Children who start on a small drum kit need a seat low enough to keep both feet on the pedals, and light enough to carry to lessons. Full-size thrones are too tall and heavy for them. We want a folding drum throne for drummers of about 8 to 13: a round, padded, backless stool with adjustable height.

It is used indoors for an hour or two a day and travels in a bag between home, school and stage. Hands sweat on it, and it may be put away damp. A child sets it up, adjusts it and packs it without tools. A chosen height must come back exactly, nothing may rattle during playing, and the stool must stay in one piece when lifted by its seat. The metal should match the bright hardware of junior kits.

The seat joint must follow the 7/8 inch (22.2 mm) post standard, so that other seats fit.

We make music hardware. We have presses, tube and bar working, machining, welding, brazing, plating, painting, woodwork and upholstery, and buy castings, plastic and rubber mouldings, foam, springs and fasteners from regular suppliers.

| Need | Target or limit |
|---|---|
| Yearly volume | 20,000 |
| Works cost | at most €12 |
| Highest seat above floor | 390 to 480 mm |
| Adjustment below that | at least 50 mm, steps of at most 35 mm |
| Seat width | 240 to 300 mm |
| Padding in the middle | at least 50 mm |
| Floor space | within a 560 mm circle |
| Folded base, seat removed | at most 360 mm long, 180 mm across |
| Mass | at most 2.5 kg |
| Central load | 1,000 N, no permanent set |
| Leaning load | 600 N, 75 mm off centre in any direction, no tipping or set |
| Hand force to open or fold | at most 50 N |

# The design

## What a leaning child does to the stool

The two load cases are 1,000 N in the middle and 600 N at 75 mm off centre. The lean puts 600 × 75 = 45 N m into whatever carries the seat. On three feet that touch the floor 222 mm from the axis, a lean over one leg loads it with 600 × (1/3 + 2 × 75 / (3 × 222)) = 335 N. The central load gives 333 N per leg, so one leg calculation serves both cases.

Three feet tip over a line 222 / 2 = 111 mm from the axis. That leaves 36 mm beyond the required lean.

## Choosing the base and the height setting

| Choice | Options | Result |
|---|---|---|
| Base | Four legs | Rocks on an uneven floor and adds a leg, brace and foot |
| | Tripod with doubled legs and braces | The same bars again add 0.54 kg: 2.86 kg in all, over the limit |
| | **Tripod with single legs and braces** | 2.32 kg |
| Height | Solid threaded spindle, 22 mm | 0.66 kg against 0.29 kg for a tube: 2.69 kg in all |
| | Friction clamp | Two jaws at 1,560 N and friction 0.15 hold about 470 N, not 1,000 N |
| | **Bolt through holes in a tube** | Positive, and the height repeats exactly |

Three holes at 30 mm pitch give seats at 430, 400 and 370 mm. The lowest hole gives the highest seat, with 102 mm of post still in the outer tube.

A fourth pair of holes, 25 mm above the top pair, is for packing only. It leaves 33 mm of post above the tube, so the folded base is 322 + 33 = 355 mm long. With the post pinned at the lowest seat height it would be about 380 mm, over the limit of 360 mm.

## A tripod that the sitter holds open

Each leg is 217 mm between rivets and hangs from a fixed upper collar. A 167 mm brace joins it to a lower collar that slides on the outer tube. One collar therefore moves all three legs.

Open, the legs stand 49.5° from the post. The braces rise outward by 2°, and the lower collar rests on a stop screw. A sitter spreads the feet, which puts the braces in tension and draws the collar up about 6 mm until they are level. Level braces give the widest stance, so the load cannot fold the stool. It needs no collar lock.

The brace pull is 333 × 194 / 141 = 460 N. The brace lies beside the leg, 3.5 mm from its mid-plane. If the brace takes all of that offset, its rivet hole sees 1,610 / 13.2 + 460 / 26.4 = 139 MPa, which S235 carries.

## Folding past the lower collar

Leg and brace lie on either side of one plane, so they fold side by side. The lower collar's ears and rivets are then in the leg's way. A 9 mm sideways offset in the leg passes them with 5.5 mm to the rivet head.

That offset is the leg's weak section. The 566 N along the leg bends it by 566 × 9 = 5.1 N m, or 136 MPa in a 14 × 4 mm bar. With 10 MPa of direct stress and 24 MPa of bending across the width, the total is about 170 MPa. A 3 mm bar would see about 290 MPa. I take 4 mm in S355, yield 355 MPa.

A fully folded linkage could jam at dead centre. A pip on each brace stops the leg 8° from the post, and the lower rivets sit 2 mm further in than the upper ones. Together these stop the fold 10° short and leave the brace a lever of 217 × sin 3.12° = 11.8 mm for opening.

A hook-and-loop strap, 12 × 450 mm, holds the fold. It stays wound on one leg, between brace and foot, and goes round all three legs for packing. The rivets then need little drag, and I limit it to 30 N mm each. At 50 N mm, joints that run dry would take about 64 N to open.

## Post, tube and rattle

The post is 22 × 3 mm tube and enters seats bored to 22.2 mm. The outer tube is 25 × 1.3 mm, which leaves 0.4 mm of play as drawn and 0.34 mm after 15 µm of plating on each face.

An M8 carriage bolt crosses both. Square holes on its head side hold the neck while the wing nut turns. At 2.5 N m the nut pulls 2.5 / (0.2 × 0.008) = 1,560 N and squeezes the tube's mouth onto the post. I estimate 750 N of that closes the play, still to be tested. The holes stay closed, with 3.5 mm of metal to the rim.

The lean puts 45,000 / 364 = about 124 MPa across the post at a free hole, before the peak at the hole's edge. With a 2 mm wall the section modulus there would be 292 mm³, not 364, and I estimate 347 MPa at the corners of the square holes, against a yield of 355. That is too little reserve under a child. The 3 mm wall brings the peak to 347 × 292 / 364 = 278 MPa.

The tube rests on the upper collar through a ring brazed round it. The braze carries 1,000 / (π × 24.6 × 4.5) = 2.9 MPa. Three dimples in the collar key it to the tube.

## A seat that comes off but cannot fall off

A socket under the seat drops over the post. An M6 wing screw passes through one wall of the post and presses on the opposite wall. Even slack, it keeps the seat from lifting or turning.

The socket is welded to a dished plate, whose cone carries the lean out to four screws. The plate bears directly on a 9 mm plywood board under 62 mm of foam.

## Pieces and how they are made

At 20,000 a year, dies for flat bars and strip pay back. Making our metal pieces from tube and strip also serves the €12 aim, so I leave out castings and milled metal parts.

| Piece | Material | Process and what it asks |
|---|---|---|
| Legs | S355, chromed | Progressive die; one thickness, inside bends of two thicknesses |
| Braces | S235, chromed | Pierce, half-shear the pip, blank; round ends |
| Collar segments, three per collar | S355, chromed | Blank, form, pierce; open shape without undercuts |
| Outer tube, post | S355, chromed | Saw, turn, drill, tap, broach; post tube from stock, outer tube drawn to size |
| Bead ring | S235, chromed | Turn from tube, braze before plating |
| Socket | S235, black | Turn, drill, tap, weld |
| Seat plate | S355, black | Blank, dish, trim, pierce; powder coat after welding |
| Board | Plywood | Router; stock thickness |
| Cushion | Polyurethane foam | Moulded; flat underside at the parting |
| Cover top and band | PVC-coated fabric | Top formed over the crown, band die-cut; sewn |
| Bottom cloth | Black fabric | Steel-rule die |
| Feet | Natural rubber | Compression moulded; slot 0.6 mm tight on the bar |

Bought parts are nine semi-tubular rivets, the bolt, washer, wing nut, wing screw, stop screw, four plate screws with spring washers, four tee nuts, 28 staples, thread and the strap.

## Order of assembly

1. Braze the ring to the tube and plate them.
2. Lay both collars round the tube and drive the stop screw.
3. Slide the strap, wound to a ring, on one leg. Push a foot on each leg, rivet on its brace, then rivet both to the collars.
4. Fit the post, bolt, washer and wing nut.
5. Weld the socket to the plate, plug its bore and thread, and coat them.
6. Put tee nuts and cushion on the board, pull on the sewn cover, add the bottom cloth and staple.
7. Screw on the plate, drop the seat on the post and fit the wing screw.

## Check against the brief

| Target | Verdict |
|---|---|
| 20,000 a year | Not shown: the processes suit the volume, but the hours on presses, plating and sewing have still to be worked out |
| €12 | Not costed; served by single braces, pressed bars, plain tube and standard fasteners |
| Highest seat | Met: 430 mm |
| Adjustment | Met: 60 mm in 30 mm steps |
| Seat width, padding | Met: 270 mm, 62 mm |
| Floor circle | Met: about 502 mm |
| Folded base | Met: 355 × 159 mm with the post pinned in its packing holes, 322 × 159 mm with the post drawn out |
| Mass | To be weighed: 2.32 kg with the strap, but I estimate that made stools may reach 2.49 kg, which leaves only 10 g |
| 1,000 N central | Met by calculation: 139 of 235 MPa at the brace's rivet hole, and about 170 of 355 MPa in the leg's offset |
| 600 N lean | Tipping met, with 36 mm to spare. Strength to be tested: I estimate 278 MPa at the corners of the post's square holes, against 355 |
| 50 N hand force | To be tested: the force follows the rivets' drag. From 48 N at 50 N mm, and 64 N if the joints run dry, I estimate 48 × 30 / 50 = 29 N at the limit of 30 N mm, and 64 × 30 / 50 = 38 N dry |
| 7/8 inch seat joint | Met for other seats: the plated post, 22.03 mm, enters a 22.2 mm bore. Our own seat, bored 22.2 mm, has no clearance on a full 22.2 mm post; its bore must be widened to fit one |
| No tools, repeatable height, lifts by the seat | Met: wing fasteners, fixed holes, both joints pinned |
| No rattle | To be tested |
| Bright metal | Met: chromed base and post |
| Sweat and damp | Not shown: outer faces are plated or powder coated, but the socket's plugged bore stays bare and chrome hardly reaches into the tubes. These bores need rust protection, proven on samples |

The trade-offs are mine. The leg's offset lets the stool fold flat, but has little reserve for a heavier lean: 1,000 N at 75 mm over one leg brings it to about 285 MPa, or 340 MPa if the leg takes the brace's 3.5 mm offset. The edges of the post's free holes would then yield locally. Rivet drag could hold the legs folded, but the same drag makes them harder to open; hence little drag, and a strap that the child has to fasten. A collar pulled by one foot alone can cock on the tube, so it should be moved by hand.

Release waits for a count of the working hours that 20,000 a year need, a costing within €12, and for samples that stand repeated leans, sweat and damp, do not rattle, open dry within 50 N and weigh at most 2.5 kg.

design.py (build123d, millimetres) builds the pieces and their assembly, and ends with product, the parts list, where each made piece names the folder of its shop programs. Its other words: bodies: what moves as one, the first standing still; joins: how the copies of a body hold; joints: a tree, each at 0 in the pose drawn; after: joints that move first; holds_by: the pair that keeps a setting, or hand, or load; lifts_off: kept on by its weight, or free to be pulled out; lifted: off the floor for this move; stops: copies that meet at the end of a range; loops: pins that close a linkage; order: each copy with the way it comes from, and how far; show: about six seconds of the product at work; set: formed after fitting; comes_out: pulls right out; seat: steadied by a rider; in_place: wound, tied or threaded where it sits; carries: the load of its use; yearly: how many are made in a year; spec: the ratings, loads, sizes and flows of such a product; turn: leaves its place by turning.

FILE: design.py
"""Folding drum throne: a padded seat on a post with three heights, in a single-braced tripod."""
from math import acos, asin, atan2, cos, degrees, hypot, radians, sin, sqrt, tan

from build123d import *


# Tripod linkage
LEGS = 3
LEG_AZIMUTH = 180  # first leg
FRONT = LEG_AZIMUTH + 180 / LEGS  # midway between two legs: bolt, dimple and stop screw
UPPER_R, LOWER_R = 28, 26  # post axis to the collars' rivets; the lower ones lie further in, which helps the folded legs to open
UPPER_Z, LOWER_Z = 188, 41  # collars, tripod open
LEG_SPAN, BRACE_SPAN = 217, 167  # between rivets
INSET, DROP = UPPER_R - LOWER_R, UPPER_Z - LOWER_Z
SPREAD = degrees(acos((LEG_SPAN**2 + INSET**2 + DROP**2 - BRACE_SPAN**2) / (2 * LEG_SPAN * hypot(INSET, DROP))) - atan2(INSET, DROP))  # leg to post
FOLDED = 8  # leg to post on the fold stop, 10 degrees short of dead centre
FOLDED_BRACE = degrees(asin((LEG_SPAN * sin(radians(FOLDED)) + INSET) / BRACE_SPAN))
KNEE_R, KNEE_Z = UPPER_R + LEG_SPAN * sin(radians(SPREAD)), UPPER_Z - LEG_SPAN * cos(radians(SPREAD))
BRACE_RISE = degrees(asin((KNEE_Z - LOWER_Z) / BRACE_SPAN))  # past level: a knock on a foot presses the collar on its stop, a sitter draws it up to level and no further

# Legs and braces lie either side of a plane through the post. Their rivets are set without side play: the friction steadies the legs, and the strap holds them folded.
BAR_W, BRACE_T = 14, 3
LEG_T = 4
LEG_SHIFT, BRACE_SHIFT = -LEG_T / 2, BRACE_T / 2
LEG_TAIL = 45  # from the brace's rivet to the centre of the round end
HUMP, HUMP_FROM, HUMP_TO, HUMP_ANGLE, HUMP_BEND = 9, 33, 85, 35, 8  # the offset that passes the lower ears when folded
HUMP_RUN = HUMP / tan(radians(HUMP_ANGLE))
PIP_D, PIP_H, PIP_X = 3, 1.5, 42  # the fold stop: a half-sheared pip on the brace, which the leg's edge meets
PIP_Y = (BRACE_SPAN - PIP_X) * tan(radians(FOLDED_BRACE - FOLDED)) - (BAR_W + PIP_D) / 2 / cos(radians(FOLDED_BRACE - FOLDED))

# Collars
UPPER_H, UPPER_T, LOWER_H, LOWER_T = 19, 2.5, 17, 2
EAR_BEND = 1.5  # inner radius, in thicknesses
COLLAR_PLAY = 0.5  # lower collar on the tube
DIMPLE_D, DIMPLE_DEEP, DIMPLE_TAPER = 9, 1, 30
PEG_D = 9.5  # the dimple's inner side, at the tube
PEG_HOLE = 10

# Outer tube
TUBE_D, TUBE_WALL = 25, 1.3  # drawn tube; its raw bore leaves play for the plated post, which the wing nut closes at the mouth
TUBE_Z, TUBE_L = 24, 205
TUBE_EDGE = 0.3  # takes the burr off the ends
BEAD_D, BEAD_H, BEAD_EDGE, BEAD_Z = 29.5, 4.5, 1.5, UPPER_Z + UPPER_H / 2
MOUTH_D = 24.6  # turned down to a shoulder, which sets the bead's height in the furnace
BEAD_BORE = MOUTH_D + 0.1  # room for the braze
BOLT_Z, BOLT_HOLE = 221, 8.5
SQUARE_HOLE, SQUARE_CORNER = 9, 1.5  # the holes on the head's side are square, for the largest neck of an ISO 8678 M8 bolt
STOP_D, STOP_PITCH, STOP_L, STOP_HEAD, STOP_K = 3, 0.5, 4, 5.6, 2.4  # screw under the lower collar
STOP_Z = LOWER_Z - LOWER_H / 2 - STOP_HEAD / 2

# Post: metric tube, which fits seats made for the 7/8 inch post standard (22.2)
POST_D = 22
POST_WALL, POST_L, POST_LEAD = 3, 220, 0.5
HEIGHTS, HOLE_PITCH = 3, 30
PACK_STEP = 25  # from the top pair of holes up to a fourth, for packing only
LOCK_DROP = 24  # top of the post to the wing screw, which passes one wall and presses the other against the socket

# Seat, measured from the board's underside
BOARD_Z = 358
SEAT_D, SEAM_H, SHOULDER_H, CROWN_H, SHOULDER_R = 270, 60, 64, 72, 10
VINYL_T, CLOTH_T = 1, 0.5
ALLOWANCE, WRAP = 12, 24  # seam allowance, and the band's wrap under the board
STITCHES, STITCH_DROP, STITCH_PROUD, STITCH_SUNK, THREAD_W = 210, 6, 0.3, 0.5, 0.7
BOARD_D, BOARD_T, BOARD_EDGE = SEAT_D - 2 * VINYL_T, 9, 3
CLOTH_D, CLOTH_PLAY = BOARD_D - 2 * BOARD_EDGE, 0.2  # the play lies round the plate
RIM_STAPLES, RIM_STAPLE_R, WINDOW_STAPLES, WINDOW_STAPLE_R = 24, 124, 4, 48
VENTS, VENT_D, VENT_R = 8, 20, 85  # the foam breathes through the board and the cloth
PLATE_W, PLATE_T, PLATE_CORNER = 80, 3, 10
DISH_DEEP, DISH_FLOOR, DISH_RIM, DISH_BEND = 8, 40, 62, 6  # the cone takes a sitter's lean from the weld out to the screws
SCREW_GRID, SCREW_HOLE = 56, 6.6
SOCKET_NECK, SOCKET_BORE, SOCKET_LEAD = 28, 22.2, 1
SOCKET_D, SOCKET_BAND = 35, 14  # a thick band at the mouth carries the thread
SOCKET_L = LOCK_DROP + SOCKET_BAND / 2
PLATE_Z = BOARD_Z - PLATE_T
POST_TOP = PLATE_Z - DISH_DEEP
POST_HOLES = [BOLT_Z - POST_TOP + k * HOLE_PITCH for k in range(HEIGHTS)]
POST_HOLES.append(POST_HOLES[-1] + PACK_STEP)

# Feet, in the leg's axes from the foot's mouth
FOOT_AT = LEG_SPAN + 25
FOOT_MOUTH_W, FOOT_MOUTH_T, FOOT_T = 25, 23, 25
FOOT_HEEL, FOOT_TOE = (28, -19), (45, 11)
FOOT_EDGE, FOOT_GRIP = 2.5, 0.6
LIP_W, LIP_T, LIP_H, LIP_EDGE = 17, 8, 2, 1  # round the leg, at the mouth
RIBS, RIB_FROM, RIB_PITCH, RIB_GAP, RIB_DEEP, RIB_EDGE = 4, 7, 5.2, 2.4, 1.8, 0.7

# Bought parts
RIVET_D, RIVET_HOLE, RIVET_HEAD, RIVET_K, RIVET_BORE, RIVET_DEEP, RIVET_ROLL = 5, 5.2, 9, 1.5, 3.5, 1, 7.5
UPPER_GRIP, LOWER_GRIP, KNEE_GRIP = LEG_T + 2 * UPPER_T, BRACE_T + 2 * LOWER_T, LEG_T + BRACE_T
BOLT_D, BOLT_L, BOLT_PITCH = 8, 35, 1.25
BOLT_HEAD, BOLT_K, BOLT_NECK, BOLT_THREAD = 18, 4.4, 3, 22
WASHER_D, WASHER_BORE, WASHER_T = 16, 8.4, 1.6
NUT_SPAN, NUT_H, NUT_BOSS, NUT_NOSE, NUT_DEEP, NUT_WING, NUT_TURN = 31, 16, 13.5, 11, 5.5, 3, -30
SCREW_D, SCREW_PITCH, SCREW_L, SCREW_HEAD, SCREW_K = 6, 1, 14, 12, 4.6
SPRING_D, SPRING_W, SPRING_T, SPRING_GAP = 11.8, 2.5, 1.6, 0.4
LOCK_L, LOCK_SPAN, LOCK_H, LOCK_BOSS, LOCK_BOSS_H, LOCK_WING = 40, 33, 17, 13, 8, 3.3
LOCK_TIP = 0.6  # chamfer
LOCK_REACH = sqrt((POST_D / 2 - POST_WALL) ** 2 - (SCREW_D / 2 - LOCK_TIP) ** 2)  # past the post's axis
TEE_FLANGE, TEE_T, TEE_BARREL, TEE_H, TEE_HOLE, PRONG_L, PRONG_W = 19, 1.3, 7.7, 9, 8, 6, 4
STAPLE_CROWN, STAPLE_LEG, STAPLE_T, STAPLE_W = 12.8, 8, 0.65, 0.95
STRAP_W, STRAP_WOUND, STRAP_GRIP = 12, 7.5, 0.2  # 450 of strap, 1 thick, wound up on the leg
STRAP_AT = LEG_SPAN + 15  # between the brace's end and the foot

UP, DOWN = (Align.CENTER, Align.CENTER, Align.MIN), (Align.CENTER, Align.CENTER, Align.MAX)
START = (Align.MIN, Align.CENTER)


def make_leg():
    """Along x from its upper rivet; the offset rises to +z."""
    end = LEG_SPAN + LEG_TAIL
    with BuildPart() as leg:
        with BuildSketch(Plane.XZ):
            with BuildLine():
                FilletPolyline((-BAR_W, 0), (HUMP_FROM, 0), (HUMP_FROM + HUMP_RUN, HUMP), (HUMP_TO - HUMP_RUN, HUMP), (HUMP_TO, 0), (end + BAR_W, 0), radius=HUMP_BEND + LEG_T / 2)
            trace(line_width=LEG_T)
        extrude(amount=BAR_W, both=True)
        with BuildSketch():
            with Locations((end / 2, 0)):
                SlotCenterToCenter(end, BAR_W)
            with Locations((0, 0), (LEG_SPAN, 0)):
                Circle(RIVET_HOLE / 2, mode=Mode.SUBTRACT)
        extrude(amount=2 * HUMP, both=True, mode=Mode.INTERSECT)
    return leg.part


def make_brace():
    with BuildPart() as brace:
        with BuildSketch():
            with Locations((BRACE_SPAN / 2, 0)):
                SlotCenterToCenter(BRACE_SPAN, BAR_W)
            with Locations((0, 0), (BRACE_SPAN, 0)):
                Circle(RIVET_HOLE / 2, mode=Mode.SUBTRACT)
        extrude(amount=BRACE_T / 2, both=True)
        with Locations((PIP_X, PIP_Y, BRACE_T / 2)):
            Cylinder(PIP_D / 2, PIP_H, align=UP)
        with Locations((PIP_X, PIP_Y, -BRACE_T / 2)):
            Cylinder(PIP_D / 2, PIP_H, align=UP, mode=Mode.SUBTRACT)
    return brace.part


def formed_strip(bore, shift, thick, height, reach, dimple):
    """A third of a collar about +x, its two ears running straight out to reach, beside bars that lie off centre by shift."""
    def star(radius, width, length, blend):
        with BuildSketch() as shape:
            Circle(radius)
            with PolarLocations(0, LEGS, 180), Locations((0, shift)):
                Rectangle(length, width, align=START)
            fillet([v for v in shape.vertices() if Vector(v).length < radius + 1], blend)
        return shape.sketch

    slot, bend = 2 * abs(shift), EAR_BEND * thick
    with BuildPart() as strip:
        with BuildSketch() as ring:
            add(star(bore / 2 + thick, slot + 2 * thick, reach, bend))
            add(star(bore / 2, slot, reach + 1, bend + thick), mode=Mode.SUBTRACT)
        extrude(ring.faces().sort_by(Axis.X)[-1], height / 2, both=True)
        if dimple:
            for face_r, d, mode in ((bore / 2, PEG_D, Mode.ADD), (bore / 2 + thick, DIMPLE_D, Mode.SUBTRACT)):
                with BuildPart(mode=mode):
                    with BuildSketch(Plane.YZ.offset(face_r)):
                        Circle(d / 2)
                    extrude(amount=-3 * DIMPLE_DEEP, taper=DIMPLE_TAPER)
                    Cylinder(face_r - DIMPLE_DEEP, height, mode=Mode.SUBTRACT)
    return strip.part


def collar_segment(bore, shift, thick, height, pivot, dimple, holes=True):
    with BuildPart() as segment:
        add(formed_strip(bore, shift, thick, height, pivot + height, dimple))
        for side in (-1, 1):
            with BuildSketch(Plane.XZ.rotated((0, 0, side * 180 / LEGS))):
                with Locations((pivot, 0)):
                    Rectangle(2 * height, 2 * height, align=START)
                    Circle(height / 2, mode=Mode.SUBTRACT)
                    if holes:
                        Circle(RIVET_HOLE / 2)
            extrude(amount=UPPER_GRIP, both=True, mode=Mode.SUBTRACT)
    return segment.part


def make_upper_segment():
    return collar_segment(TUBE_D, LEG_SHIFT, UPPER_T, UPPER_H, UPPER_R, True)


def make_lower_segment():
    return collar_segment(TUBE_D + COLLAR_PLAY, BRACE_SHIFT, LOWER_T, LOWER_H, LOWER_R, False)


def bolt_holes(heights):
    """Cross holes along x: round on the nut's side, square on the head's."""
    with BuildPart() as holes:
        with BuildSketch(Plane.YZ), Locations(*[(0, z) for z in heights]):
            Circle(BOLT_HOLE / 2)
        extrude(amount=TUBE_D)
        with BuildSketch(Plane.YZ), Locations(*[(0, z) for z in heights]):
            RectangleRounded(SQUARE_HOLE, SQUARE_HOLE, SQUARE_CORNER)
        extrude(amount=-TUBE_D)
    return holes.part


def make_outer_tube():
    """Stands on z = 0; the bolt's holes and the stop screw's thread lie along x."""
    with BuildPart() as tube:
        Cylinder(TUBE_D / 2, BEAD_Z - TUBE_Z, align=UP)
        Cylinder(MOUTH_D / 2, TUBE_L, align=UP)
        Hole(TUBE_D / 2 - TUBE_WALL)
        chamfer(tube.edges().group_by(Axis.Z)[0] + tube.edges().group_by(Axis.Z)[-1], TUBE_EDGE)
        add(bolt_holes([BOLT_Z - TUBE_Z]), mode=Mode.SUBTRACT)
        with Locations((0, 0, UPPER_Z - TUBE_Z)), PolarLocations(0, LEGS):
            Cylinder(PEG_HOLE / 2, TUBE_D, rotation=(0, 90, 0), align=UP, mode=Mode.SUBTRACT)
        with Locations((0, 0, STOP_Z - TUBE_Z)):
            Cylinder(STOP_D / 2, TUBE_D, rotation=(0, 90, 0), align=UP, mode=Mode.SUBTRACT)
    return tube.part


def make_bead_ring():  # a brazed ring, as no machine here upsets a bead in the tube's wall
    """Stands on z = 0, and bears there on the upper collar."""
    with BuildPart() as ring:
        Cylinder(BEAD_D / 2, BEAD_H, align=UP)
        fillet(ring.edges().filter_by(GeomType.CIRCLE), BEAD_EDGE)
        Hole(BEAD_BORE / 2)
    return ring.part


def make_post():
    """Hangs from z = 0; the wing screw's hole lies in line with the square ones."""
    with BuildPart() as post:
        Cylinder(POST_D / 2, POST_L, align=DOWN)
        Hole(POST_D / 2 - POST_WALL)
        chamfer(post.edges().filter_by(GeomType.CIRCLE), POST_LEAD)
        add(bolt_holes(POST_HOLES), mode=Mode.SUBTRACT)
        with Locations((0, 0, -LOCK_DROP)):
            Cylinder(SCREW_HOLE / 2, POST_D, rotation=(0, -90, 0), align=UP, mode=Mode.SUBTRACT)
    return post.part


def foot_block(inset=0):
    """The foot's tapered body, running on past the sole."""
    length, low, high = FOOT_TOE[0], -FOOT_MOUTH_W / 2, FOOT_MOUTH_W / 2
    belly = low + (FOOT_HEEL[1] - low) * length / FOOT_HEEL[0]
    with BuildPart() as block:
        for x, y0, y1, thick in ((0, low, high, FOOT_MOUTH_T), (length, belly, FOOT_TOE[1], FOOT_T)):
            with BuildSketch(Plane.YZ.offset(x)), Locations(((y0 + y1) / 2, 0)):
                Rectangle(y1 - y0 - 2 * inset, thick - 2 * inset)
        loft(ruled=True)
        if inset:
            fillet([edge for edge in block.edges() if edge.bounding_box().size.X > length / 2], FOOT_EDGE - inset / 2)
    return block.part


def make_foot():
    """In the leg's axes, its mouth at x = 0."""
    sole = Vector(FOOT_TOE) - Vector(FOOT_HEEL)
    down = Vector(cos(radians(SPREAD)), -sin(radians(SPREAD)))
    with BuildPart() as foot:
        add(foot_block())
        split(bisect_by=Plane(FOOT_HEEL, z_dir=(-sole.Y, sole.X, 0)))
        fillet(foot.edges(), FOOT_EDGE)
        with BuildPart(mode=Mode.SUBTRACT):
            with Locations(*[(RIB_FROM + k * RIB_PITCH, 0) for k in range(RIBS)]):
                Box(RIB_GAP, 2 * FOOT_T, 2 * FOOT_T)
            add(foot_block(RIB_DEEP), mode=Mode.SUBTRACT)
        flanks = [face for face in foot.faces().filter_by(Axis.X) if face.inner_wires()]
        fillet([edge for face in flanks for edge in face.outer_wire().edges()], RIB_EDGE)
        split(bisect_by=Plane(down * (UPPER_Z - FOOT_AT * down.X), z_dir=-down))  # the heel's tread
        with BuildSketch(Plane.YZ):
            RectangleRounded(LIP_W, LIP_T, LIP_EDGE)
        extrude(amount=-LIP_H)
        with BuildSketch():  # blind slot, tight on the leg
            SlotCenterToCenter(2 * (LEG_SPAN + LEG_TAIL - FOOT_AT), BAR_W - FOOT_GRIP)
        extrude(amount=(LEG_T - FOOT_GRIP) / 2, both=True, mode=Mode.SUBTRACT)
    return foot.part


def crowned(radius, inset, base_z, base_radius=None):
    """The seat's crown as a solid, inset from the vinyl's outside, and its side down to base_z."""
    top, corner = (0, CROWN_H - inset), (radius, SHOULDER_H - inset)
    side = [(base_radius, base_z), (radius, SEAM_H - ALLOWANCE)] if base_radius else [(radius, base_z)]
    with BuildPart() as pad:
        with BuildSketch(Plane.XZ) as half:
            with BuildLine():
                Polyline(top, (0, base_z), *side, corner)
                TangentArc(top, corner, tangent=(1, 0))
            make_face()
            fillet(half.vertices().sort_by_distance(corner)[0], SHOULDER_R - inset)
        revolve(axis=Axis.Z)
    return pad.part


def make_cushion():
    return crowned(SEAT_D / 2 - 3 * VINYL_T, VINYL_T, BOARD_T, BOARD_D / 2 - VINYL_T)


def make_cover_top():
    """Flat vinyl, pulled over the cushion; its skirt is the seam allowance, and lies inside the band's."""
    with BuildPart() as top:
        add(crowned(SEAT_D / 2 - 2 * VINYL_T, 0, SEAM_H - ALLOWANCE))
        add(make_cushion(), mode=Mode.SUBTRACT)
    return top.part


def band_room(inset):
    """What the band encloses: it turns in under the board, and over the shoulder at the seam."""
    with BuildPart() as room:
        add(crowned(SEAT_D / 2 - inset, inset - 2 * VINYL_T, inset - VINYL_T))
        fillet(room.edges().group_by(Axis.Z)[0], BOARD_EDGE + VINYL_T - inset)
    return room.part


def make_cover_band():
    """A strip sewn to a ring: its allowance is turned in at the seam, and its skirt is pulled under the board."""
    staple = make_staple()
    with BuildPart() as band:
        add(band_room(0))
        add(band_room(VINYL_T), mode=Mode.SUBTRACT)
        add(crowned(SEAT_D / 2, -2 * VINYL_T, SEAM_H - ALLOWANCE))
        add(crowned(SEAT_D / 2 - 2 * VINYL_T, 0, BOARD_T), mode=Mode.SUBTRACT)
        split(bisect_by=Plane.XY.offset(SEAM_H + VINYL_T), keep=Keep.BOTTOM)
        fillet(band.faces().sort_by(Axis.Z)[-1].edges(), 0.7 * VINYL_T)
        Hole(SEAT_D / 2 - WRAP)
        with Locations(*staple_places):  # where the staples pierce it
            add(staple, mode=Mode.SUBTRACT)
    return band.part


def make_topstitch():
    """Each stitch arches out of the band and dives back into it."""
    def at(k, r):
        return r * cos(radians(360 * k / STITCHES)), r * sin(radians(360 * k / STITCHES))

    r = SEAT_D / 2
    with BuildPart() as thread:
        with BuildSketch():
            with BuildLine():
                for k in range(STITCHES):
                    ThreePointArc(at(k, r - STITCH_SUNK), at(k + 0.5, r + STITCH_PROUD), at(k + 1, r - STITCH_SUNK))
            make_face()
            Circle(r - STITCH_SUNK - STITCH_PROUD, mode=Mode.SUBTRACT)
        extrude(amount=THREAD_W / 2, both=True)
    return thread.part


def screw_grid():
    return GridLocations(SCREW_GRID, SCREW_GRID, 2, 2)


def make_board():
    with BuildPart() as board:
        Cylinder(BOARD_D / 2, BOARD_T, align=UP)
        fillet(board.edges().group_by(Axis.Z)[0], BOARD_EDGE)
        with screw_grid():
            Hole(TEE_HOLE / 2)
        with PolarLocations(VENT_R, VENTS):
            Hole(VENT_D / 2)
    return board.part


def make_bottom_cloth():
    """Hides the band's cut edge; the window lets the plate bear on the board itself."""
    with BuildPart() as cloth:
        with BuildSketch():
            Circle(CLOTH_D / 2)
            RectangleRounded(PLATE_W + 2 * CLOTH_PLAY, PLATE_W + 2 * CLOTH_PLAY, PLATE_CORNER + CLOTH_PLAY, mode=Mode.SUBTRACT)
        extrude(amount=CLOTH_T)
    return cloth.part


def dished_sheet(radius):
    """A disc with the plate's dish; its rim's underside lies on z = 0."""
    with BuildPart() as sheet:
        with BuildSketch(Plane.XZ.shift_origin((0, 0, PLATE_T / 2))):
            with BuildLine():
                FilletPolyline((0, -DISH_DEEP), (DISH_FLOOR / 2, -DISH_DEEP), (DISH_RIM / 2, 0), (radius, 0), radius=DISH_BEND + PLATE_T / 2)
            trace(line_width=PLATE_T)
        revolve(axis=Axis.Z)
    return sheet.part


def make_seat_plate():
    with BuildPart() as plate:
        add(dished_sheet(PLATE_W))
        with BuildSketch():
            RectangleRounded(PLATE_W, PLATE_W, PLATE_CORNER)
        extrude(amount=2 * DISH_DEEP, both=True, mode=Mode.INTERSECT)
        with screw_grid():
            Hole(SCREW_HOLE / 2)
    return plate.part


def make_socket():
    """Hangs from z = 0; the M6 thread points along x."""
    with BuildPart() as socket:
        Cylinder(SOCKET_NECK / 2, SOCKET_L, align=DOWN)
        with Locations((0, 0, -LOCK_DROP)):
            Cylinder(SOCKET_D / 2, SOCKET_BAND)
        Hole(SOCKET_BORE / 2)
        chamfer(socket.edges().group_by(Axis.Z)[0], SOCKET_LEAD)
        with Locations((0, 0, -LOCK_DROP)):
            Cylinder(SCREW_D / 2, SOCKET_D, rotation=(0, 90, 0), align=UP, mode=Mode.SUBTRACT)
    return socket.part

def make_rivet(grip):
    """Semi-tubular, with its tail rolled over; the head bears on z = 0."""
    bore, roll = RIVET_BORE / 2, RIVET_ROLL / 2
    with BuildPart() as rivet:
        with BuildSketch(Plane.XZ):
            with BuildLine():
                Polyline((RIVET_HEAD / 2, 0.3), (RIVET_HEAD / 2, 0), (RIVET_D / 2, 0), (RIVET_D / 2, -grip), (roll, -grip))
                SagittaArc((roll, -grip), (bore, -grip), 0.9)
                Polyline((bore, -grip), (bore, RIVET_DEEP / 3 - grip), (0, RIVET_DEEP - grip), (0, RIVET_K))
                TangentArc((0, RIVET_K), (RIVET_HEAD / 2, 0.3), tangent=(1, 0))
            make_face()
        revolve(axis=Axis.Z)
    return rivet.part


def make_pan_screw(d, length, head, k):
    """Cross-recessed pan head."""
    with BuildPart() as screw:
        Cylinder(head / 2, k, align=UP)
        fillet(screw.edges().group_by(Axis.Z)[-1], k / 2)
        with Locations((0, 0, k)), PolarLocations(0, 2, angular_range=180):
            Box(0.55 * head, 0.12 * head, k, mode=Mode.SUBTRACT)
        Cylinder(d / 2, length, align=DOWN)
        chamfer(screw.edges().group_by(Axis.Z)[0], 0.1 * d)
    return screw.part


def make_spring_washer():
    """Pressed flat."""
    with BuildPart() as washer:
        with BuildSketch():
            Circle(SPRING_D / 2)
            Circle(SPRING_D / 2 - SPRING_W, mode=Mode.SUBTRACT)
            Rectangle(SPRING_D, SPRING_GAP, align=START, mode=Mode.SUBTRACT)
        extrude(amount=SPRING_T)
    return washer.part

def make_bolt():
    """Cup head, with a short square neck that keeps it from turning."""
    with BuildPart() as bolt:
        with BuildSketch(Plane.XZ):
            with BuildLine():
                Polyline((0, BOLT_K), (0, 0), (BOLT_HEAD / 2, 0))
                TangentArc((0, BOLT_K), (BOLT_HEAD / 2, 0), tangent=(1, 0))
            make_face()
        revolve(axis=Axis.Z)
        Cylinder(BOLT_D / 2, BOLT_L, align=DOWN)
        chamfer(bolt.edges().group_by(Axis.Z)[0], 0.6)
        Box(BOLT_D, BOLT_D, BOLT_NECK, align=DOWN)
    return bolt.part


def make_washer():
    with BuildPart() as washer:
        Cylinder(WASHER_D / 2, WASHER_T, align=UP)
        Hole(WASHER_BORE / 2)
    return washer.part


def make_wing_nut():
    with BuildPart() as nut:
        with BuildSketch(Plane.XZ) as wings:
            Polygon((0.55 * BOLT_D, 0.15 * NUT_DEEP), (0.3 * NUT_SPAN, 0.25 * NUT_DEEP), (NUT_SPAN / 2, 0.6 * NUT_H), (NUT_SPAN / 2, NUT_H), (0.34 * NUT_SPAN, NUT_H), (NUT_NOSE / 2, 0.95 * NUT_DEEP), (0.55 * BOLT_D, 0.95 * NUT_DEEP), align=None)
            fillet([v for v in wings.vertices() if v.Y > NUT_DEEP], 0.06 * NUT_SPAN)
            mirror(about=Plane.YZ)
        extrude(amount=NUT_WING / 2, both=True)
        fillet(nut.edges().group_by(Axis.Y)[0] + nut.edges().group_by(Axis.Y)[-1], NUT_WING / 4)
        Cone(NUT_BOSS / 2, NUT_NOSE / 2, NUT_DEEP, align=UP)
        Hole(BOLT_D / 2)
    return nut.part


def make_wing_screw():
    lobe = LOCK_SPAN / 6
    with BuildPart() as screw:
        Cone(LOCK_BOSS / 2, LOCK_BOSS / 2 - 1, LOCK_BOSS_H, align=UP)
        with BuildSketch(Plane.XZ):
            SlotCenterPoint((LOCK_SPAN / 4, LOCK_H / 2), (LOCK_SPAN / 2 - lobe, LOCK_H - lobe), 2 * lobe)
            mirror(about=Plane.YZ)
        extrude(amount=LOCK_WING / 2, both=True)
        Cylinder(SCREW_D / 2, LOCK_L, align=DOWN)
        chamfer(screw.edges().group_by(Axis.Z)[0], LOCK_TIP)
    return screw.part


def make_tee_nut():
    """The flange lies on z = 0; the four prongs, bent down from it, cut their own way into the wood."""
    r = TEE_FLANGE / 2
    root = r - PRONG_W
    with BuildPart() as prong:
        with BuildSketch(Plane.XZ):
            Polygon((root, TEE_T), (root, 0), (r - 0.8, -PRONG_L), (r - 0.3, 0), (r - 0.3, TEE_T), align=None)
        extrude(amount=TEE_T)
    with BuildPart() as nut:
        with BuildSketch():
            Circle(r)
            with PolarLocations(0, 4):
                Polygon((root, 0), (r + 1.5, 0), (r, PRONG_L), align=None, mode=Mode.SUBTRACT)
        extrude(amount=TEE_T)
        with PolarLocations(0, 4):
            add(prong.part)
        Cylinder(TEE_BARREL / 2, TEE_H - TEE_T, align=DOWN)
        Hole(SCREW_D / 2)
    return nut.part


def make_staple():
    with BuildPart() as staple:
        with Locations((0, 0, STAPLE_T)):
            Box(STAPLE_CROWN, STAPLE_W, STAPLE_LEG, align=DOWN)
        Box(STAPLE_CROWN - 2 * STAPLE_T, STAPLE_W, STAPLE_LEG, align=DOWN, mode=Mode.SUBTRACT)
    return staple.part


def make_strap():
    """Wound up round the leg, which runs along x."""
    with BuildPart() as strap:
        with BuildSketch(Plane.YZ):
            RectangleRounded(BAR_W + 2 * STRAP_WOUND, LEG_T + 2 * STRAP_WOUND, STRAP_WOUND)
            Rectangle(BAR_W - STRAP_GRIP, LEG_T - STRAP_GRIP, mode=Mode.SUBTRACT)
        extrude(amount=STRAP_W / 2, both=True)
    return strap.part


# Places. In a leg's frame x points outward and y across; a pivot's z points to -y.
frames = [Rot(0, 0, LEG_AZIMUTH + k * 360 / LEGS) for k in range(LEGS)]
sectors = [Rot(0, 0, FRONT + k * 360 / LEGS) for k in range(LEGS)]
uppers = [f * Pos(UPPER_R, LEG_SHIFT, UPPER_Z) * Rot(90, 0, 0) for f in frames]
lowers = [f * Pos(LOWER_R, BRACE_SHIFT, LOWER_Z) * Rot(90, 0, 0) for f in frames]
knees = [f * Pos(KNEE_R, 0, KNEE_Z) * Rot(90, 0, 0) for f in frames]
leg_places = [p * Rot(0, 0, SPREAD - 90) for p in uppers]
front, back, flip = sectors[0], Rot(0, 0, FRONT + 180), Rot(180, 0, 0)
bolt_axis = front * Pos(0, 0, BOLT_Z) * Rot(0, 90, 0)
stop_axis = front * Pos(0, 0, STOP_Z) * Rot(0, 90, 0)
lock_axis = back * Pos(0, 0, POST_TOP - LOCK_DROP) * Rot(0, 90, 0)
seat = back * Pos(0, 0, BOARD_Z)
staple_places = [p * Pos(0, 0, -VINYL_T - CLOTH_T) * Rot(180, 0, 90) for p in (*PolarLocations(RIM_STAPLE_R, RIM_STAPLES), *PolarLocations(WINDOW_STAPLE_R, WINDOW_STAPLES))]

if __name__ == "__main__":
    leg, brace, foot, upper, lower = make_leg(), make_brace(), make_foot(), make_upper_segment(), make_lower_segment()
    upper_rivet, lower_rivet, knee_rivet = make_rivet(UPPER_GRIP), make_rivet(LOWER_GRIP), make_rivet(KNEE_GRIP)
    plate_screw, spring_washer = make_pan_screw(SCREW_D, SCREW_L, SCREW_HEAD, SCREW_K), make_spring_washer()
    tee_nut, staple = make_tee_nut(), make_staple()
    assembly = Compound(children=[
        front * Pos(0, 0, TUBE_Z) * make_outer_tube(),  # Outer tube-1
        Pos(0, 0, BEAD_Z) * make_bead_ring(),  # Bead ring-1
        *[s * Pos(0, 0, UPPER_Z) * upper for s in sectors],  # Upper collar segment
        *[s * Pos(0, 0, LOWER_Z) * lower for s in sectors],  # Lower collar segment
        *[p * leg for p in leg_places],  # Leg
        *[p * Pos(FOOT_AT, 0, 0) * foot for p in leg_places],  # Foot
        *[p * Rot(0, 0, BRACE_RISE) * brace for p in lowers],  # Brace
        *[p * flip * Pos(0, 0, UPPER_GRIP / 2) * upper_rivet for p in uppers],  # Upper rivet
        *[p * Pos(0, 0, LOWER_GRIP / 2) * lower_rivet for p in lowers],  # Lower rivet
        *[p * Pos(0, 0, LEG_T) * knee_rivet for p in knees],  # Knee rivet
        leg_places[0] * Pos(STRAP_AT, 0, 0) * make_strap(),  # Strap-1
        stop_axis * Pos(0, 0, TUBE_D / 2) * make_pan_screw(STOP_D, STOP_L, STOP_HEAD, STOP_K),  # Stop screw-1
        front * Pos(0, 0, POST_TOP) * make_post(),  # Post-1
        bolt_axis * flip * Pos(0, 0, MOUTH_D / 2) * make_bolt(),  # Height bolt-1
        bolt_axis * Pos(0, 0, MOUTH_D / 2) * make_washer(),  # Washer-1
        bolt_axis * Pos(0, 0, MOUTH_D / 2 + WASHER_T) * Rot(0, 0, 90 + NUT_TURN) * make_wing_nut(),  # Wing nut-1
        back * Pos(0, 0, POST_TOP) * make_socket(),  # Socket-1
        back * Pos(0, 0, PLATE_Z) * make_seat_plate(),  # Seat plate-1
        lock_axis * Pos(0, 0, LOCK_L - LOCK_REACH) * Rot(0, 0, 90) * make_wing_screw(),  # Wing screw-1
        *[back * p * Pos(0, 0, PLATE_Z - SPRING_T) * flip * plate_screw for p in screw_grid()],  # Plate screw
        *[back * p * Pos(0, 0, PLATE_Z - SPRING_T) * spring_washer for p in screw_grid()],  # Spring washer
        *[seat * p * Pos(0, 0, BOARD_T) * tee_nut for p in screw_grid()],  # Tee nut
        seat * make_board(),  # Board-1
        seat * Pos(0, 0, -VINYL_T - CLOTH_T) * make_bottom_cloth(),  # Bottom cloth-1
        seat * make_cushion(),  # Cushion-1
        seat * make_cover_top(),  # Cover top-1
        seat * make_cover_band(),  # Cover band-1
        seat * Pos(0, 0, SEAM_H - STITCH_DROP) * make_topstitch(),  # Topstitch-1
        *[seat * p * staple for p in staple_places],  # Staple
    ])


def copies(name, count):
    return [f"{name}-{k + 1}" for k in range(count)]


def line(place):
    """A joint's point and axis: the origin and z of a place."""
    return {"at": tuple(place.position), "axis": tuple(Plane(place).z_dir)}


def way(place, x=0, y=0, z=0):
    return tuple((place * Pos(x, y, z)).position - place.position)


N = range(1, LEGS + 1)
FOLD = DROP - LEG_SPAN * cos(radians(FOLDED)) + BRACE_SPAN * cos(radians(FOLDED_BRACE))
POST_DOWN = POST_TOP - SOCKET_L - TUBE_Z - TUBE_L  # the socket meets the tube's rim
POST_OUT = TUBE_Z + TUBE_L + POST_L - POST_TOP + 5
BOLT_OUT = BOLT_L + 5
# The nut is off after 7 turns. Beyond that, nut and washer are in the hand, and their ranges only keep them clear of the bolt
NUT_OFF = {"nut": 10 * 360, "washer": 11}
BOLT_DRAWN = {"nut": NUT_OFF["nut"] + 360 * BOLT_OUT / BOLT_PITCH, "washer": NUT_OFF["washer"] + BOLT_OUT, "bolt": BOLT_OUT}
LOCK_OPEN, LOCK_OUT = 21 * 360, 28 * 360
VINYL = "#2b2b2d plastic"
SHORT_RIVET = {"bought": "semi-tubular rivet 5 x 10, oval head, steel, grips 7.0", "material": "mild steel", "finish": "nickel", "grams": 1.7, "set": True}
product = {
    "name": "Folding drum throne",
    "yearly": 20000,
    "pieces": {
        "Outer tube": {"folder": "outer_tube", "material": "structural steel S355", "finish": "chrome"},
        "Bead ring": {"folder": "bead_ring", "material": "mild steel S235", "finish": "chrome"},
        "Post": {"folder": "post", "material": "structural steel S355", "finish": "chrome"},
        "Upper collar segment": {"folder": "upper_segment", "material": "structural steel S355", "finish": "chrome"},
        "Lower collar segment": {"folder": "lower_segment", "material": "structural steel S355", "finish": "chrome"},
        "Leg": {"folder": "leg", "material": "structural steel S355", "finish": "chrome"},
        "Brace": {"folder": "brace", "material": "mild steel S235", "finish": "chrome"},
        "Foot": {"folder": "foot", "material": "rubber NR", "finish": "black rubber"},
        "Socket": {"folder": "socket", "material": "mild steel S235", "finish": "black paint"},
        "Seat plate": {"folder": "seat_plate", "material": "structural steel S355", "finish": "black paint"},
        "Board": {"folder": "board", "material": "plywood", "finish": "plywood"},
        "Cushion": {"folder": "cushion", "material": "foam", "finish": "grey foam"},
        "Bottom cloth": {"folder": "bottom_cloth", "material": "fabric", "finish": "black fabric"},
        "Cover top": {"folder": "cover_top", "material": "fabric", "finish": VINYL},  # top and band are the same PVC-coated fabric
        "Cover band": {"folder": "cover_band", "material": "PVC", "finish": VINYL, "set": True},
        "Topstitch": {"bought": "polyester sewing thread, Tkt 20", "material": "fabric", "finish": "black fabric", "grams": 0.3},
        "Upper rivet": {"bought": "semi-tubular rivet 5 x 12, oval head, steel, grips 9.0", "material": "mild steel", "finish": "nickel", "grams": 2, "set": True},
        "Lower rivet": SHORT_RIVET,
        "Knee rivet": SHORT_RIVET,
        "Stop screw": {"bought": "ISO7045 M3x4"},
        "Height bolt": {"bought": "carriage bolt M8 x 35, short neck, ISO 8678, class 4.8, zinc plated", "material": "zinc steel", "finish": "zinc steel", "grams": 17,
                        "threads": [{"male": True, "d": BOLT_D, "pitch": BOLT_PITCH, "from": [0, 0, -BOLT_L], "to": [0, 0, BOLT_THREAD - BOLT_L]}]},
        "Washer": {"bought": "ISO7089 M8"},
        "Wing nut": {"bought": "wing nut, American form, M8, span 31, steel", "material": "mild steel", "finish": "nickel", "grams": 7,
                     "threads": [{"male": False, "d": BOLT_D, "pitch": BOLT_PITCH, "from": [0, 0, 0], "to": [0, 0, NUT_DEEP]}]},
        "Wing screw": {"bought": "wing screw M6 x 40, DIN 316, zinc steel", "material": "mild steel", "finish": "zinc steel", "grams": 18.7,
                       "threads": [{"male": True, "d": SCREW_D, "pitch": SCREW_PITCH, "from": [0, 0, -LOCK_L], "to": [0, 0, 0]}]},
        "Plate screw": {"bought": "ISO7045 M6x14"},
        "Spring washer": {"bought": "spring lock washer M6, DIN 127 B, 6.1 x 11.8 x 1.6", "material": "zinc steel", "finish": "zinc steel", "grams": 0.9},
        "Tee nut": {"bought": "tee nut M6 x 9, four prongs, steel", "material": "mild steel", "finish": "zinc steel", "grams": 3.8,
                    "threads": [{"male": False, "d": SCREW_D, "pitch": SCREW_PITCH, "from": [0, 0, TEE_T - TEE_H], "to": [0, 0, TEE_T]}]},
        "Staple": {"bought": "staple 80/8, crown 12.8 x leg 8, upholstery", "material": "zinc steel", "finish": "zinc steel", "grams": 0.13},
        "Strap": {"bought": "hook-and-loop strap 12 x 450, back to back, with a slit at one end", "material": "fabric", "finish": "black fabric", "grams": 3},
    },
    "bodies": {
        "base": ["Outer tube-1", "Bead ring-1", "Stop screw-1", *copies("Upper collar segment", LEGS), *copies("Upper rivet", LEGS)],
        "collar": [*copies("Lower collar segment", LEGS), *copies("Lower rivet", LEGS)],
        **{f"leg {k}": [f"Leg-{k}", f"Foot-{k}", f"Knee rivet-{k}", *(["Strap-1"] if k == 1 else [])] for k in N},
        **{f"brace {k}": [f"Brace-{k}"] for k in N},
        "post": ["Post-1"],
        "bolt": ["Height bolt-1"],
        "washer": ["Washer-1"],
        "nut": ["Wing nut-1"],
        "seat": ["Socket-1", "Seat plate-1", "Board-1", "Bottom cloth-1", "Cushion-1", "Cover top-1", "Cover band-1", "Topstitch-1",
                 *copies("Plate screw", 4), *copies("Spring washer", 4), *copies("Tee nut", 4), *copies("Staple", len(staple_places))],
        "wing screw": ["Wing screw-1"],
    },
    "joins": [
        ["Bead ring-1", "Outer tube-1", "braze"],
        ["Socket-1", "Seat plate-1", "weld"],  # MIG fillet
        ["Cushion-1", "Board-1", "glue"],
        ["Cover top-1", "Cover band-1", "sew"],
        ["Topstitch-1", "Cover band-1", "sew"],  # through both allowances too, 6 above their edges
        *[[f"Foot-{k}", f"Leg-{k}", "press"] for k in N],
        ["Strap-1", "Leg-1", "press"],  # wound tight
        # A rivet's head bears on one piece, and only its tail is rolled over the other: over the brace, at the knee
        *[[f"Knee rivet-{k}", f"Leg-{k}", "stake"] for k in N],
        *[[f"{collar} rivet-{k}", f"{collar} collar segment-{s}", "stake"] for collar in ("Upper", "Lower") for k in N for s in (k, (k - 2) % LEGS + 1)],
    ],
    "joints": [
        {"name": "fold", "type": "slide", "on": "base", "moves": "collar", **line(Pos(0, 0, LOWER_Z)), "range": [0, FOLD], "lifted": True,
         "holds_by": ["Knee rivet-1", "Brace-1"]},  # the friction at all nine rivets only steadies it; folded, the strap holds it
        *[{"name": f"leg {k}", "type": "hinge", "on": "base", "moves": f"leg {k}", **line(uppers[k - 1] * flip)} for k in N],
        *[{"name": f"brace {k}", "type": "hinge", "on": "collar", "moves": f"brace {k}", **line(lowers[k - 1])} for k in N],
        {"name": "nut", "type": "screw", "on": "bolt", "moves": "nut", **line(bolt_axis), "pitch": BOLT_PITCH, "range": [0, BOLT_DRAWN["nut"]], "comes_out": True},
        {"name": "washer", "type": "slide", "on": "bolt", "moves": "washer", **line(bolt_axis), "range": [0, BOLT_DRAWN["washer"]], "after": {"nut": BOLT_DRAWN["nut"]}, "comes_out": True},
        {"name": "bolt", "type": "slide", "on": "base", "moves": "bolt", **line(bolt_axis * flip), "range": [0, BOLT_OUT], "after": {k: BOLT_DRAWN[k] for k in NUT_OFF}, "comes_out": True},
        {"name": "height", "type": "slide", "on": "base", "moves": "post", **line(Pos(0, 0, BOLT_Z)), "range": [-POST_DOWN, POST_OUT], "after": BOLT_DRAWN,
         "comes_out": True, "holds_by": ["Height bolt-1", "Post-1"]},  # at the four pairs of holes only
        {"name": "seat lock", "type": "screw", "on": "seat", "moves": "wing screw", **line(lock_axis), "pitch": SCREW_PITCH, "range": [0, LOCK_OUT], "comes_out": True},
        {"name": "seat", "type": "turn-slide", "on": "post", "moves": "seat", **line(Pos(0, 0, POST_TOP)), "range": {"slide": [0, SOCKET_L + 5], "turn": [-180, 180]}, "after": {"seat lock": LOCK_OPEN},
         "comes_out": True, "lifts_off": True, "holds_by": ["Wing screw-1", "Post-1"]},  # it turns and lifts off only with the screw out of the post
    ],
    "loops": [{"between": [f"brace {k}", f"leg {k}"], **line(knees[k - 1])} for k in N],
    "stops": [
        {"joint": "fold", "at": 0, "between": ["Lower collar segment-1", "Stop screw-1"]},
        {"joint": "fold", "at": FOLD, "between": ["Brace-1", "Leg-1"]},
        {"joint": "height", "at": -POST_DOWN, "between": ["Socket-1", "Outer tube-1"]},
    ],
    "order": [
        {"put": ["Outer tube-1"]},
        {"put": ["Bead ring-1"], "from": [0, 0, 1], "travel": 40},
        *[{"put": [f"{collar} collar segment-{k}"], "from": way(sectors[k - 1], x=1), "travel": 30} for collar in ("Upper", "Lower") for k in N],
        {"put": ["Stop screw-1"], "from": way(front, x=1), "travel": 15},
        *[step for k in N for step in (
            {"group": f"leg {k}", "steps": [
                {"put": [f"Leg-{k}"]},
                *([{"put": ["Strap-1"], "from": way(leg_places[0], x=1), "travel": 50}] if k == 1 else []),  # wound to a ring, before the foot closes the leg's end
                {"put": [f"Foot-{k}"], "from": way(leg_places[k - 1], x=1), "travel": 40},
                {"put": [f"Brace-{k}"], "from": way(knees[k - 1], z=-1), "travel": 20},
                {"put": [f"Knee rivet-{k}"], "from": way(knees[k - 1], z=1), "travel": 15}]},
            {"put": [f"@leg {k}"], "from": way(frames[k - 1], x=1), "travel": 40},
            {"put": [f"Upper rivet-{k}"], "from": way(uppers[k - 1], z=-1), "travel": 12},
            {"put": [f"Lower rivet-{k}"], "from": way(lowers[k - 1], z=1), "travel": 12})],
        {"put": ["Post-1"], "from": [0, 0, 1], "travel": POST_OUT},
        {"put": ["Height bolt-1"], "from": way(back, x=1), "travel": BOLT_OUT},
        {"put": ["Washer-1"], "from": way(front, x=1), "travel": 15},
        {"put": ["Wing nut-1"], "from": way(front, x=1), "travel": 15},
        {"group": "bracket", "steps": [{"put": ["Seat plate-1"]}, {"put": ["Socket-1"], "from": [0, 0, -1], "travel": 20}]},
        {"group": "cover", "steps": [{"put": ["Cover top-1"]}, {"put": ["Cover band-1"], "from": [0, 0, -1], "travel": 20}, {"put": ["Topstitch-1"], "in_place": "threaded"}]},  # sewn by machine
        {"group": "seat", "steps": [
            {"put": ["Board-1"]},
            {"put": copies("Tee nut", 4), "from": [0, 0, 1], "travel": 15},
            {"put": ["Cushion-1"], "from": [0, 0, 1], "travel": 20},
            {"put": ["@cover"], "from": [0, 0, 1], "travel": 110},  # the band's skirt still hangs straight
            {"put": ["Bottom cloth-1"], "from": [0, 0, -1], "travel": 20},
            {"put": copies("Staple", len(staple_places)), "from": [0, 0, -1], "travel": 15},
            {"put": ["@bracket"], "from": [0, 0, -1], "travel": 20},
            {"put": copies("Spring washer", 4), "from": [0, 0, -1], "travel": 10},
            {"put": copies("Plate screw", 4), "from": [0, 0, -1], "travel": 25}]},
        {"put": ["@seat"], "from": [0, 0, 1], "travel": SOCKET_L + 10},
        {"put": ["Wing screw-1"], "from": way(back, x=1), "travel": 30},
    ],
    "show": [
        {"move": NUT_OFF, "seconds": 0.6},
        {"move": BOLT_DRAWN, "seconds": 0.5},
        {"move": {"height": -(HEIGHTS - 1) * HOLE_PITCH}, "seconds": 1},
        {"move": {**NUT_OFF, "bolt": 0}, "seconds": 0.5},
        {"move": {"nut": 0, "washer": 0}, "seconds": 0.6},
        {"move": {"fold": FOLD}, "seconds": 1.6},
        {"move": {"fold": 0}, "seconds": 1.4},
    ],
    "carries": [{"on": ["Cover top-1"], "newtons": 1000}],
    "spec": {"size": [None, None, 430], "grams": 2320,
             "loads": [{"on": "Cover top-1", "newtons": 600, "way": [0, 0, -1], "at": [x, 0, BOARD_Z + CROWN_H]} for x in (75, -75)]},  # a sitter who leans, between two legs and over one
}
